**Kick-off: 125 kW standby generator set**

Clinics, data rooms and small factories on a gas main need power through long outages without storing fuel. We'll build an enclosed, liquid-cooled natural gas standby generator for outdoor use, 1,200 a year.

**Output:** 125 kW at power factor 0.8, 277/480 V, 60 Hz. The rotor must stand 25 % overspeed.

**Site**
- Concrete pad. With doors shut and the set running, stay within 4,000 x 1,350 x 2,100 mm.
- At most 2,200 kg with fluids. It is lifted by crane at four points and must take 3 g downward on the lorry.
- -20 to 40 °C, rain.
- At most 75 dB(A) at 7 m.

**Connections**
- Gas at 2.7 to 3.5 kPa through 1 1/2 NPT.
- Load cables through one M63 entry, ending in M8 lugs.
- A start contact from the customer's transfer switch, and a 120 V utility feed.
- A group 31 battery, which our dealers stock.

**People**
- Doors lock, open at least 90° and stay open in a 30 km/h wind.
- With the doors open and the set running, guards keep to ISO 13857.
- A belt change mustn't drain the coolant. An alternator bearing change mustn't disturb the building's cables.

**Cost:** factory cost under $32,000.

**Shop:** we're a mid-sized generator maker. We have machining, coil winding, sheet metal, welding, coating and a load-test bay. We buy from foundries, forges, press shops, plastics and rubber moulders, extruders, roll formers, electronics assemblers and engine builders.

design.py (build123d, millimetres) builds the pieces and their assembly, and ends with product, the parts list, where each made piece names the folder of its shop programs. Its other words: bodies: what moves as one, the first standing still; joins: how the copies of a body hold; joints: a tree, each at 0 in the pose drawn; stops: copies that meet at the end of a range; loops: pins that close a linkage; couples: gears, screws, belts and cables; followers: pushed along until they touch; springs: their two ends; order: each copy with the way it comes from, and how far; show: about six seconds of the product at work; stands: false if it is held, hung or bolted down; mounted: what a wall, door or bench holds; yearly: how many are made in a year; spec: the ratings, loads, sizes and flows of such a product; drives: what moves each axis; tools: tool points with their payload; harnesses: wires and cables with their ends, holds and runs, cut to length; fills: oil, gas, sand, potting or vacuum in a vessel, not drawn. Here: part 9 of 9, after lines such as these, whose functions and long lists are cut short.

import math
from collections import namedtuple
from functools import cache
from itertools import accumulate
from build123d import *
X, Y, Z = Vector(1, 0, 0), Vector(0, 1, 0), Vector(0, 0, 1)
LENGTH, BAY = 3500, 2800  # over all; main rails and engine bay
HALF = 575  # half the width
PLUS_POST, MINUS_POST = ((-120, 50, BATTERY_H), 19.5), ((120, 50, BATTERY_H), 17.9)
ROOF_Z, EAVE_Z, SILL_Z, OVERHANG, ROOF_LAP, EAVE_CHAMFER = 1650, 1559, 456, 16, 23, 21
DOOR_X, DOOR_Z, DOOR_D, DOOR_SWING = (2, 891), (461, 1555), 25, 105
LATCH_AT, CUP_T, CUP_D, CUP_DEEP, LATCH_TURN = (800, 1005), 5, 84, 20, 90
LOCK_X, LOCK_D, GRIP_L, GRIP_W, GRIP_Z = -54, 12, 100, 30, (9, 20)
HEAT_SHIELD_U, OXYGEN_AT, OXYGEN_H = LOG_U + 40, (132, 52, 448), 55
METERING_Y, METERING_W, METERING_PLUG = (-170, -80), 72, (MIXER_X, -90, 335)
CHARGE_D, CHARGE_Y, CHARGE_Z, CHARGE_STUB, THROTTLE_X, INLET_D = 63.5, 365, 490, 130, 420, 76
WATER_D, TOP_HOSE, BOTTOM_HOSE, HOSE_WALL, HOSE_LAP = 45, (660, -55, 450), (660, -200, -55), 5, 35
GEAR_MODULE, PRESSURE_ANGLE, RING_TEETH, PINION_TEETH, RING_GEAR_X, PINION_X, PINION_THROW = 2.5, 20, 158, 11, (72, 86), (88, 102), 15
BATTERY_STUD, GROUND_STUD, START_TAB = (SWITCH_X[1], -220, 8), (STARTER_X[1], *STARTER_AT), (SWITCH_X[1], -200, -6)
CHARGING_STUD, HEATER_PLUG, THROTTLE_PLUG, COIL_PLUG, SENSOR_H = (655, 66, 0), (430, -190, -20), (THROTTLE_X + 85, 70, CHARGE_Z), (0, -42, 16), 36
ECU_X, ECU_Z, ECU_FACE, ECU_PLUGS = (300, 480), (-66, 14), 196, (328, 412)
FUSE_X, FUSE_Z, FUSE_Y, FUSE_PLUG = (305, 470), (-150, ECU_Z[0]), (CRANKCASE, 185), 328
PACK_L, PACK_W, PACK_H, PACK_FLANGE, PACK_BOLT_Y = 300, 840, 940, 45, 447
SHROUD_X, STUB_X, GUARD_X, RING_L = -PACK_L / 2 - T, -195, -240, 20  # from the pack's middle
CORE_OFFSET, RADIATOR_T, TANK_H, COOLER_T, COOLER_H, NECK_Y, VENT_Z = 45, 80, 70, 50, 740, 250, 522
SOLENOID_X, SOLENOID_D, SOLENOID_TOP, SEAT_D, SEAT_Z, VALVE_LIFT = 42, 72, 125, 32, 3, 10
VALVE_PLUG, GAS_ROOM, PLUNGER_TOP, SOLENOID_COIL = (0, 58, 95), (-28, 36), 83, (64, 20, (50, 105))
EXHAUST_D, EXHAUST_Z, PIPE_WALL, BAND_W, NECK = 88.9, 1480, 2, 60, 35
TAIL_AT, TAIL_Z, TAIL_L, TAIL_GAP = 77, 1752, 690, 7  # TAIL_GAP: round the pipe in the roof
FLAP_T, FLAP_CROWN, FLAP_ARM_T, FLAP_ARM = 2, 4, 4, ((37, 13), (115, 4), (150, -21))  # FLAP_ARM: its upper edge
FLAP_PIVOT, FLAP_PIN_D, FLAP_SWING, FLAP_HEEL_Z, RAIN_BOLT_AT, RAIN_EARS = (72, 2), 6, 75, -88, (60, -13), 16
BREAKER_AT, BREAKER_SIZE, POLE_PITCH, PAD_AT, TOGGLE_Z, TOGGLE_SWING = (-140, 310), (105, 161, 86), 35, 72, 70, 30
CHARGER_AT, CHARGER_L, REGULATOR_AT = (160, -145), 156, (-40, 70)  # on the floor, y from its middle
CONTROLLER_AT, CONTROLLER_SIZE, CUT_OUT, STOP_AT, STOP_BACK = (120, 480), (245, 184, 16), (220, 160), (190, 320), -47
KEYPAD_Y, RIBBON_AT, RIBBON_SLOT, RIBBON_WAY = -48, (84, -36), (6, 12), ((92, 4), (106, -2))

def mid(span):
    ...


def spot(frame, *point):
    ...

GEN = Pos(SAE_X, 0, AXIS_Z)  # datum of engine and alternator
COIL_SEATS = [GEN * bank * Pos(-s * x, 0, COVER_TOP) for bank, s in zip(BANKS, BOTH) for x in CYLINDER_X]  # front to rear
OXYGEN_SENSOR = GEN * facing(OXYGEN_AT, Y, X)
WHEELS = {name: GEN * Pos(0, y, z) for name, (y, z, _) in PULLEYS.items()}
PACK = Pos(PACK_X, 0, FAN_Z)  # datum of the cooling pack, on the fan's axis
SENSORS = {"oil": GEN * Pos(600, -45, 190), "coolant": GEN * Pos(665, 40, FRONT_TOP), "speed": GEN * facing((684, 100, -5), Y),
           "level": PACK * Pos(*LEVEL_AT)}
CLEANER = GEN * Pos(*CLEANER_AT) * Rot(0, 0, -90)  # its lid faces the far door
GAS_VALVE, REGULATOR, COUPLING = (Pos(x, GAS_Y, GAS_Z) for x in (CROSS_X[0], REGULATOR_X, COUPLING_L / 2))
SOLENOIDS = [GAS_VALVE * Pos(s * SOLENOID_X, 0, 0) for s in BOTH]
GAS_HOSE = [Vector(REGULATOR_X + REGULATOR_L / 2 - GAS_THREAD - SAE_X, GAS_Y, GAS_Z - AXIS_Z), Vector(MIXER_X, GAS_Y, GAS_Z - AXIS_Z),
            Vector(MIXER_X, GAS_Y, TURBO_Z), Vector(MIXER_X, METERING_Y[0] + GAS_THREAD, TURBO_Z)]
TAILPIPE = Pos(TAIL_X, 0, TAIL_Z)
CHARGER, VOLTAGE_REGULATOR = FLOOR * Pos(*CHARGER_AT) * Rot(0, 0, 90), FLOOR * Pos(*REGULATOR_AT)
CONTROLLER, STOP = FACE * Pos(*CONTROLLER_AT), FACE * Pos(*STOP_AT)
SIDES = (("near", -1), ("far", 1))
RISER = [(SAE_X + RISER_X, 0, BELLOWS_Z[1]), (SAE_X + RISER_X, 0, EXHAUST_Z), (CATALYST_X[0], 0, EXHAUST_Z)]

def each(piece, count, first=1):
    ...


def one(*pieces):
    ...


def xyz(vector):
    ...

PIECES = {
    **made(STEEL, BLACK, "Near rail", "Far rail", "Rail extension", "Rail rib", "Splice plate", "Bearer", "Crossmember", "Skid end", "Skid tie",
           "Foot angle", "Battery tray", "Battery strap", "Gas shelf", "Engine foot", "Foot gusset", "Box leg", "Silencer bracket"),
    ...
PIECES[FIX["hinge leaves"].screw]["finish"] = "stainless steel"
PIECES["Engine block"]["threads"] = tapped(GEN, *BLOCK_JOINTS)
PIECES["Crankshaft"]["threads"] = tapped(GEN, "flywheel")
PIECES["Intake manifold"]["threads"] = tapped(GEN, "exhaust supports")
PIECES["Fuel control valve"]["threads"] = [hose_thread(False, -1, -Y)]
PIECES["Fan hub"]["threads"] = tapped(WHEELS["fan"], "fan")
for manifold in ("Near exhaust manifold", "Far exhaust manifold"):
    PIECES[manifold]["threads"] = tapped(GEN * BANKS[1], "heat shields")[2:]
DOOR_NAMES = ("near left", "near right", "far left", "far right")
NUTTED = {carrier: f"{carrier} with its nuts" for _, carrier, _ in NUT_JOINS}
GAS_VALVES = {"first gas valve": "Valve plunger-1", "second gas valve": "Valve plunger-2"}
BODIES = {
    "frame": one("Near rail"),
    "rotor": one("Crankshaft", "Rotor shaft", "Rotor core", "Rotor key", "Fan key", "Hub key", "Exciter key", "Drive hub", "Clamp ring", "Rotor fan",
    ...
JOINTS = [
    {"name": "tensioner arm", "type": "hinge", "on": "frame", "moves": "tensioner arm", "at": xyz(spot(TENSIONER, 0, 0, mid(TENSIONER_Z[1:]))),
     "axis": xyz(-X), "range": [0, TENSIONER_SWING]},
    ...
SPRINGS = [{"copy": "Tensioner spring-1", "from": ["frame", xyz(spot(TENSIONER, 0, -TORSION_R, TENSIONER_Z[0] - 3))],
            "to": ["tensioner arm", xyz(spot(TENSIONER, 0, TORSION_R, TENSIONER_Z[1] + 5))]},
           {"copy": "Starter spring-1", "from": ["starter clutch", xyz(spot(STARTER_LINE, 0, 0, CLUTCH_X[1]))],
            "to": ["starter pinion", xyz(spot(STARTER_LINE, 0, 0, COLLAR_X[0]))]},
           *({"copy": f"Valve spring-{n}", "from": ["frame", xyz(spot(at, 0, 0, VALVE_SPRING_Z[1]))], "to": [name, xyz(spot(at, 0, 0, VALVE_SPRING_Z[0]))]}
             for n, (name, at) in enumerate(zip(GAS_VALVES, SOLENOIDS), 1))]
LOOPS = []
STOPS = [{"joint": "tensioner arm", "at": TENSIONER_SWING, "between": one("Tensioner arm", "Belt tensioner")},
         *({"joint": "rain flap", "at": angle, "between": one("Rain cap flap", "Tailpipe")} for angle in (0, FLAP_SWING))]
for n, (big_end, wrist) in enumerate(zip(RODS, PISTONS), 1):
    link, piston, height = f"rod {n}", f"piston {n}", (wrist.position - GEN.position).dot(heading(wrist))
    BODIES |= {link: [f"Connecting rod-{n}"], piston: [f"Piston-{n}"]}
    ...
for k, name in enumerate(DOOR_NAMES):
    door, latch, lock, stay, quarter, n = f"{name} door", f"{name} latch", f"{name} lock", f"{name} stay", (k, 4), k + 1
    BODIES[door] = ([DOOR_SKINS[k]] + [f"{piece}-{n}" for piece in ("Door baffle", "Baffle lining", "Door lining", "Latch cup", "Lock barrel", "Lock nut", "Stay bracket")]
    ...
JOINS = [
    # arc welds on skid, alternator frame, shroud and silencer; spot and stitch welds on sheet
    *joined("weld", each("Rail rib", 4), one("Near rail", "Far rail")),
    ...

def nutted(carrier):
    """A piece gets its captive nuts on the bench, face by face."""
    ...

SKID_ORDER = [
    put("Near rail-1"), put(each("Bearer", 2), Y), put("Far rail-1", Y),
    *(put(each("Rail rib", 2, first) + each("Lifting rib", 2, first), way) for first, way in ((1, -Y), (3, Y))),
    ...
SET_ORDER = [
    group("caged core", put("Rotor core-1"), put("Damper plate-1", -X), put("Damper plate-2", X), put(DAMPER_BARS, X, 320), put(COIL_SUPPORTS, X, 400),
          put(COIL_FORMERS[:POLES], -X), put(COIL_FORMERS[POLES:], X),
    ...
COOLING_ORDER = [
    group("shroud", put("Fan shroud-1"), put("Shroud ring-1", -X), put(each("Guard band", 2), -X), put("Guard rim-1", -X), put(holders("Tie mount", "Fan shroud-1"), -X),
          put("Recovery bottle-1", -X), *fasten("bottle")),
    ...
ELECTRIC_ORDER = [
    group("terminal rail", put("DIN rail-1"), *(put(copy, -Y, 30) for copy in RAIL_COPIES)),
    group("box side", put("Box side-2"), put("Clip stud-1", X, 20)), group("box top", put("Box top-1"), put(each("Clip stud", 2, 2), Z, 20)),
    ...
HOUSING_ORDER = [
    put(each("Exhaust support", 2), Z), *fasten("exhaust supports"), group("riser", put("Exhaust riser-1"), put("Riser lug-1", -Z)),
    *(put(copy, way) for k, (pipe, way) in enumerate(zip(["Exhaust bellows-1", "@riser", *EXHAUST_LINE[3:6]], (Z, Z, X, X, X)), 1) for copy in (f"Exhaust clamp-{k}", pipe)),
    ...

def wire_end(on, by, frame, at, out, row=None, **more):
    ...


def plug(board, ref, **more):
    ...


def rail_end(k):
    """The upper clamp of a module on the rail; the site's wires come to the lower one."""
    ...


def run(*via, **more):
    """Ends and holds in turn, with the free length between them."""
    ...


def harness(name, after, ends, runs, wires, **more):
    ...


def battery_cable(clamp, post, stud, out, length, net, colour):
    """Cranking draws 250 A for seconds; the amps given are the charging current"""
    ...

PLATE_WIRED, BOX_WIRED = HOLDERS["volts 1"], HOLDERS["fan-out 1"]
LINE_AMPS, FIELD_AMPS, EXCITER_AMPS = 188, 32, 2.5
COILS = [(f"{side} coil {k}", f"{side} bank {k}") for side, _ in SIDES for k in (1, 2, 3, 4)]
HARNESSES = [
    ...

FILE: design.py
    # 120 V from the site through the two miniature breakers to the battery charger and the 1,500 W block heater.
    harness("Utility", BOX_WIRED,
            {"charger": wire_end("Battery charger-1", "lead", CHARGER, (-CHARGER_L / 2, 0, 22), -X, Y, pitch=4),
             "heater": wire_end("Block heater-1", "ferrule", GEN, HEATER_PLUG, -Y, Z, pitch=5, fitted_in_place=True),
             **{f"X{k}": rail_end(k) for k in range(3, 9)}},
            [run("X3", 125, "rail 1"), run("X4", 125, "rail 1"), run("X5", 120, "rail 1"), run("X6", 105, "rail 1"), run("X7", 105, "rail 1"), run("X8", 105, "rail 1"),
             run("rail 1", 75, "utility 1", 130, "utility 2", 170, "charger"),
             run("utility 2", 115, "heater gland", 340, "near shell 1", 305, "near shell 2", 275, "near housing 1", 165, "starter 1", 265, "heater", cover="sleeve")],
            [(f"{net} {load}" if net == "L" else net, f"X{first + pin}.1", f"{load}.{pin + 1}", f"{size} mm2 {colour}", amps * (net != "PE"))
             for load, first, size, amps in (("charger", 3, 0.75, 0.8), ("heater", 6, 2.5, 12.5))
             for pin, (net, colour) in enumerate((("L", "black"), ("N utility", "white"), ("PE", "green-yellow")))]),

    # 12 V. The fuse box holds 60 A for the charging alternator, 10 A each for controller, engine control unit and charger, and the start relay.
    battery_cable("Positive", PLUS_POST, BATTERY_STUD, (0, -1, -1), 470, "BAT", "red"),
    battery_cable("Negative", MINUS_POST, GROUND_STUD, (0, -1, -1), 320, "GND", "black"),
    harness("Starter loom", "@set",
            {"fuses": wire_end("Engine fuse box-1", "lead", GEN, (FUSE_X[1] - 25, mid(FUSE_Y), FUSE_Z[0]), -Z, X, pitch=8),
             "B": wire_end("Starter-1", "ring M10", GEN, BATTERY_STUD, (0, 1, 0.4), X), "G": wire_end("Starter-1", "ring M10", GEN, GROUND_STUD, (0, 1, -1.5), X),
             "S": wire_end("Starter-1", "spade 6.3", GEN, START_TAB, X)},
            [run("fuses", 130, "sump 1", 125, "sump 2", 135, "sump side 1", 145, "crankcase 1", cover="sleeve"), run("sump side 1", 145, "G"),
             run("crankcase 1", 165, "B"), run("crankcase 1", 135, "S")],
            [("BAT", "B.1", "fuses.1", "10 mm2 red silicone", 35), ("GND", "G.1", "fuses.2", "10 mm2 black silicone", 13),
             ("SOLENOID", "fuses.3", "S.1", "2.5 mm2 violet silicone", 10)]),
    harness("Control", BOX_WIRED,
            {"power": plug("Controller", "J1"), "signals": plug("Controller", "J2"), "regulator": plug("Regulator", "J2"), "X1": rail_end(1), "X2": rail_end(2),
             "stop": wire_end("Stop button contacts-1", "ferrule", STOP, (5, 0, STOP_BACK), -Z, Y, pitch=20),
             "charger": wire_end("Battery charger-1", "lead", CHARGER, (CHARGER_L / 2, 25, 22), X, Y, pitch=4),
             **{f"valve {k}": wire_end("Gas valve-1", "Deutsch 2", at, VALVE_PLUG, Y, X, fitted_in_place=True, keyed="alike: either plug fits either coil")
                for k, at in enumerate(SOLENOIDS, 1)},
             "fuses": wire_end("Engine fuse box-1", "Deutsch 8", GEN, (FUSE_PLUG, FUSE_Y[1], mid(FUSE_Z)), Y, Z, fitted_in_place=True),
             "metering": wire_end("Fuel control valve-1", "Deutsch 4", GEN, METERING_PLUG, Y, X, fitted_in_place=True),
             "ecu": wire_end("Engine control unit-1", "Deutsch 12", GEN, (ECU_PLUGS[0], ECU_FACE, mid(ECU_Z)), Y, X, fitted_in_place=True)},
            [run("power", 135, "stop"), run("power", 160, "control 1"), run("signals", 150, "control 1"), run("control 1", 125, "X1"), run("control 1", 125, "X2"),
             run("control 1", 130, "control 2", 120, "control 3", 160, "floor 1", 94, "floor 2", 94, "floor 3", 145, "floor 4"),
             run("floor 3", 105, "regulator"), run("charger", 215, "floor 4"),
             run("control 3", 115, "valve gland", 170, "valves 1", 122, "valves 2", 122, "valves 3", 260, "valve 1", cover="sleeve"),
             run("valves 3", 180, "valve 2", cover="sleeve"),
             run("floor 4", 155, "control gland", 445, "far shell 1", 305, "far shell 2", 275, "far housing 1", 320, "ecu", cover="sleeve"),
             run("far housing 1", 345, "fuses", cover="sleeve"), run("far shell 2", 250, "crown 1", 210, "crown 2", 135, "metering")],
            [("+12V", "fuses.1", "power.7", "1.5 mm2 red", 4), ("GND", "fuses.2", "power.8", "1.5 mm2 black", 4),
             ("+12V", "power.6", "stop.1", "1.5 mm2 red", 3.8), ("STOP", "stop.2", "power.5", "1.5 mm2 orange", 3.8),
             ("FUEL", "power.3", "valve 1.1", "1.5 mm2 yellow", 1.7), ("GND", "valve 1.2", "power.9", "1.5 mm2 black", 1.7),
             ("FUEL", "power.4", "valve 2.1", "1.5 mm2 yellow", 1.7), ("GND", "valve 2.2", "power.10", "1.5 mm2 black", 1.7),
             ("FUEL", "power.2", "ecu.3", "1 mm2 yellow", 0.1), ("CRANK", "power.1", "fuses.7", "1 mm2 violet", 0.2),
             ("ECU+", "fuses.3", "ecu.1", "AWG14 red", 8), ("GND", "fuses.4", "ecu.2", "AWG14 black", 8),
             ("FLOAT", "charger.1", "fuses.5", "AWG14 red", 6), ("GND", "charger.2", "fuses.6", "AWG14 black", 6),
             ("START", "X1.1", "signals.4", "0.5 mm2 blue", 0.01), ("GND", "X2.1", "signals.5", "0.5 mm2 black", 0.01),
             ("PWM", "signals.6", "regulator.1", "0.5 mm2 white", 0.01), ("GND", "signals.7", "regulator.2", "0.5 mm2 black", 0.01)],
            cables=[{"kind": "3x0.34 screened cable", "from": "signals", "to": "ecu",
                     "cores": [["CANH", "1", "4", "yellow", 0.05], ["CANL", "2", "5", "green", 0.05], ["GND", "3", "6", "black", 0.01]]},
                    {"kind": "4x0.5 screened cable", "from": "ecu", "to": "metering",
                     "cores": [["METERING+", "7", "1", "red", 2], ["GND", "8", "2", "black", 2], ["CAN2H", "9", "3", "yellow", 0.05], ["CAN2L", "10", "4", "green", 0.05]]}]),
    harness("Engine loom", "Engine block-1",
            {"ecu": wire_end("Engine control unit-1", "Deutsch 40", GEN, (ECU_PLUGS[1], ECU_FACE, mid(ECU_Z)), Y, X),
             "fuses": wire_end("Engine fuse box-1", "lead", GEN, (FUSE_X[1], mid(FUSE_Y), FUSE_Z[1] - 20), X),
             "B+": wire_end("Charging alternator-1", "ring M6", WHEELS["charging"], CHARGING_STUD, -Z, Y),
             "throttle": wire_end("Intake manifold-1", "Superseal 6", GEN, THROTTLE_PLUG, X, Z),
             **{name: wire_end(copy, "Superseal 2", at, (0, 0, SENSOR_H), Z, X, keyed="by the length of its branch")
                for (name, at), copy in zip(SENSORS.items(), each("Engine sensor", 3))},
             "level": wire_end("Level sensor-1", "Superseal 2", SENSORS["level"], (0, 0, SENSOR_H), Z, X, after="Top hose-1"),
             "oxygen": wire_end("Oxygen sensor-1", "lead", OXYGEN_SENSOR, (0, 0, OXYGEN_H), Z, X, pitch=2.2),
             **{coil: wire_end(f"Ignition coil-{k}", "Superseal 2", at, COIL_PLUG, -Y, X, keyed="by the length of its branch")
                for k, ((coil, _), at) in enumerate(zip(COILS, COIL_SEATS), 1)}},
            [run("ecu", 180, "foot 1", 160, "timing 1", 114, "timing 2", 115, "pump 1", 125, "thermostat 1", 215, "throttle", cover="sleeve"),
             run("fuses", 135, "foot 1", 230, "B+"), run("foot 1", 155, "speed"), run("thermostat 1", 140, "coolant"), run("valley 1", 130, "oil"),
             run("thermostat 1", 255, "hose 1", 360, "shroud 1", 145, "shroud 2", 350, spot(PACK, SHROUD_X - 10, NECK_Y, PACK_H / 2 + 60), "level", cover="sleeve"),
             run("pump 1", 160, "far bank 1", cover="sleeve"), run("pump 1", 150, "valley 1", 94, "valley 2", 165, "near bank 1", cover="sleeve"),
             *(run(f"{side} bank {k}", 120, f"{side} bank {k + 1}", cover="sleeve") for side, _ in SIDES for k in (1, 2, 3)),
             *(run(tie, 80, coil) for coil, tie in COILS), run("far bank 4", 250, "oxygen", cover="sleeve")],
            [("CHARGE", "B+.1", "fuses.1", "10 mm2 red silicone", 35),
             *((f"{unit} {pin}", f"ecu.{k}", f"{unit}.{pin}", f"0.75 mm2 {('black', colour)[pin % 2]} PTFE", amps) for k, (unit, pin, colour, amps) in enumerate(
                 [(coil, pin, "red", 1) for coil, _ in COILS for pin in (1, 2)] + [(sensor, pin, "blue", 0.01) for sensor in SENSORS for pin in (1, 2)]
                 + [("throttle", pin, "white", 2 if pin < 3 else 0.01) for pin in range(1, 7)]
                 + [("oxygen", pin, "grey", 1.5 if pin < 3 else 0.01) for pin in range(1, 5)], 1))]),
    harness("Keypad tail", "Controller board-1",
            {"keypad": wire_end("Keypad-1", "lead", CONTROLLER, (*RIBBON_AT, CONTROLLER_SIZE[2]), -Z, Y), "board": plug("Controller", "J5")},
            [run("keypad", 45, *(spot(CONTROLLER, x, RIBBON_AT[1], z) for x, z in RIBBON_WAY), "board")], [],
            cables=[{"kind": "FFC 6-way 1.0 pitch", "from": "keypad", "to": "board", "amps": 0.001}]),
]

# ---------------------------------------------------------------- Product
NEAR_LOCKS, NEAR_LATCHES, NEAR_DOORS = ([f"{name} {what}" for name in DOOR_NAMES[:2]] for what in ("lock", "latch", "door"))

CRANKED_TEETH = 5 * PINION_TEETH
FLOWS = [
    {"of": "natural gas", "bar": 0.035, "in": xyz(spot(COUPLING, -15, 0, 0)), "out": xyz(spot(GEN, *GAS_HOSE[-1] - Y * 30)), "bore": 8,
     "open": dict.fromkeys(GAS_VALVES, VALVE_LIFT), "shut": dict.fromkeys(GAS_VALVES, 0)},
    {"of": "air", "bar": 1, "in": xyz(CLEANER.position), "out": xyz(spot(GEN, THROTTLE_X, CHARGE_STUB - 20, CHARGE_Z))},
    {"of": "coolant", "bar": 1, "in": xyz(spot(GEN, *TOP_HOSE)), "out": xyz(spot(GEN, *BOTTOM_HOSE))},
    {"of": "exhaust", "bar": 0.1, "in": xyz(Vector(RISER[0]) - Z * 140), "out": xyz(spot(TAILPIPE, 0, 0, -EXHAUST_D))}]
product = {
    "name": "Enclosed liquid-cooled gas standby generator, 125 kW",
    "yearly": 1200,
    "pieces": PIECES,
    "bodies": BODIES,
    "joins": JOINS,
    "joints": JOINTS,
    "loops": LOOPS,
    "stops": STOPS,
    "springs": SPRINGS,
    "harnesses": HARNESSES,
    "couples": [{"follows": "fan", "drive": "crank", "between": one("Fan hub", "Crankshaft"), "belt": "Belt-1"},
                {"follows": "charging", "drive": "crank", "between": one("Charging pulley", "Crankshaft"), "belt": "Belt-1"},
                {"follows": "tensioner", "drive": "crank", "between": one("Tensioner pulley", "Crankshaft"), "belt": "Belt-1", "crossed": True}],
    "followers": [{"joint": "starter pinion", "between": one("Starter pinion", "Starter plunger"), "toward": -1}],
    "drives": [{"joint": "crank", "by": one("Engine block", "Crankshaft"), "rated": 760, "peak": 830, "speed": 1800 * 6, "brake": False},
               {"joint": "starter", "by": one("Starter", "Starter clutch"), "rated": 7, "peak": 22, "speed": 2150 * 6, "brake": False},
               {"joint": "starter plunger", "by": one("Starter", "Starter plunger"), "rated": 80, "peak": 150, "speed": 300, "brake": False},
               *({"joint": name, "by": ["Gas valve-1", plunger], "rated": 25, "peak": 40, "speed": 100, "brake": False} for name, plunger in GAS_VALVES.items())],
    "tools": [],  # the set carries no work: its load is the alternator's torque
    "fills": [{"in": "Sump-1", "of": "mineral oil", "litres": 7}, {"in": "Radiator-1", "of": "water", "litres": 12}],  # half of it glycol
    "stands": False,
    "mounted": one("Near rail", "Far rail"),  # anchored to a concrete pad
    "order": [nutted(carrier) for carrier in NUTTED] + SKID_ORDER + SET_ORDER + COOLING_ORDER + ELECTRIC_ORDER + HOUSING_ORDER,
    "show": [{"move": dict.fromkeys(NEAR_LOCKS, LATCH_TURN), "seconds": 0.3},
             {"move": dict.fromkeys(NEAR_LATCHES, LATCH_TURN), "seconds": 0.4},
             {"move": dict.fromkeys(NEAR_DOORS, DOOR_SWING), "seconds": 1.3},
             {"move": {"starter plunger": PINION_THROW, **dict.fromkeys(GAS_VALVES, VALVE_LIFT)}, "seconds": 0.2},
             {"move": {"crank": CRANKED_TEETH * 360 / RING_TEETH, "starter": CRANKED_TEETH * 360 / PINION_TEETH}, "seconds": 0.8, "steady": True},
             {"move": {"starter plunger": 0, "rain flap": FLAP_SWING}, "seconds": 0.2},
             {"move": {"crank": 1440}, "seconds": 2.6, "steady": True},
             {"move": {"breaker": TOGGLE_SWING}, "seconds": 0.3},
             {"move": {"emergency stop": 5, "rain flap": 0, **dict.fromkeys(GAS_VALVES, 0)}, "seconds": 0.3}],
    "spec": {"size": [LENGTH + 2 * OVERHANG, 2 * (HALF + GRIP_Z[1]), TAIL_Z + FLAP_ARM[0][1]],
             "grams": 1650000,  # an estimate for this class in a steel housing, without oil and coolant
             "volts": 480, "amps": LINE_AMPS, "hz": 60, "watts": 125000, "ka": 36,  # ka: what the breaker can break
             "watts_lost": 9500, "cooling": "IC01, engine by radiator", "ip": "IP23",  # of the alternator and junction box, with the doors shut
             "flows": FLOWS, "hot": dict.fromkeys(one("Near exhaust manifold", "Far exhaust manifold", "Crossover pipe", "Catalyst"), 550),
             "loads": [{"joint": "crank", "newton_metres": 760}],
             "mates": [["Adaptor-1", "SAE adaptor 3"], ["Engine block-1", "SAE housing 3"], ["Drive disc-2", "SAE disc 11.5"],
                       ["Crankshaft-1", "SAE flywheel 11.5"], ["DIN rail-1", "DIN rail"], ["Control panel-1", "22 mm hole"],
                       ["Battery-1", "battery post +"], ["Cable well-1", "gland hole M63"], ["Box floor-1", "gland hole M20"],
                       ["Cable lug-1", "lug M8"]]},
}
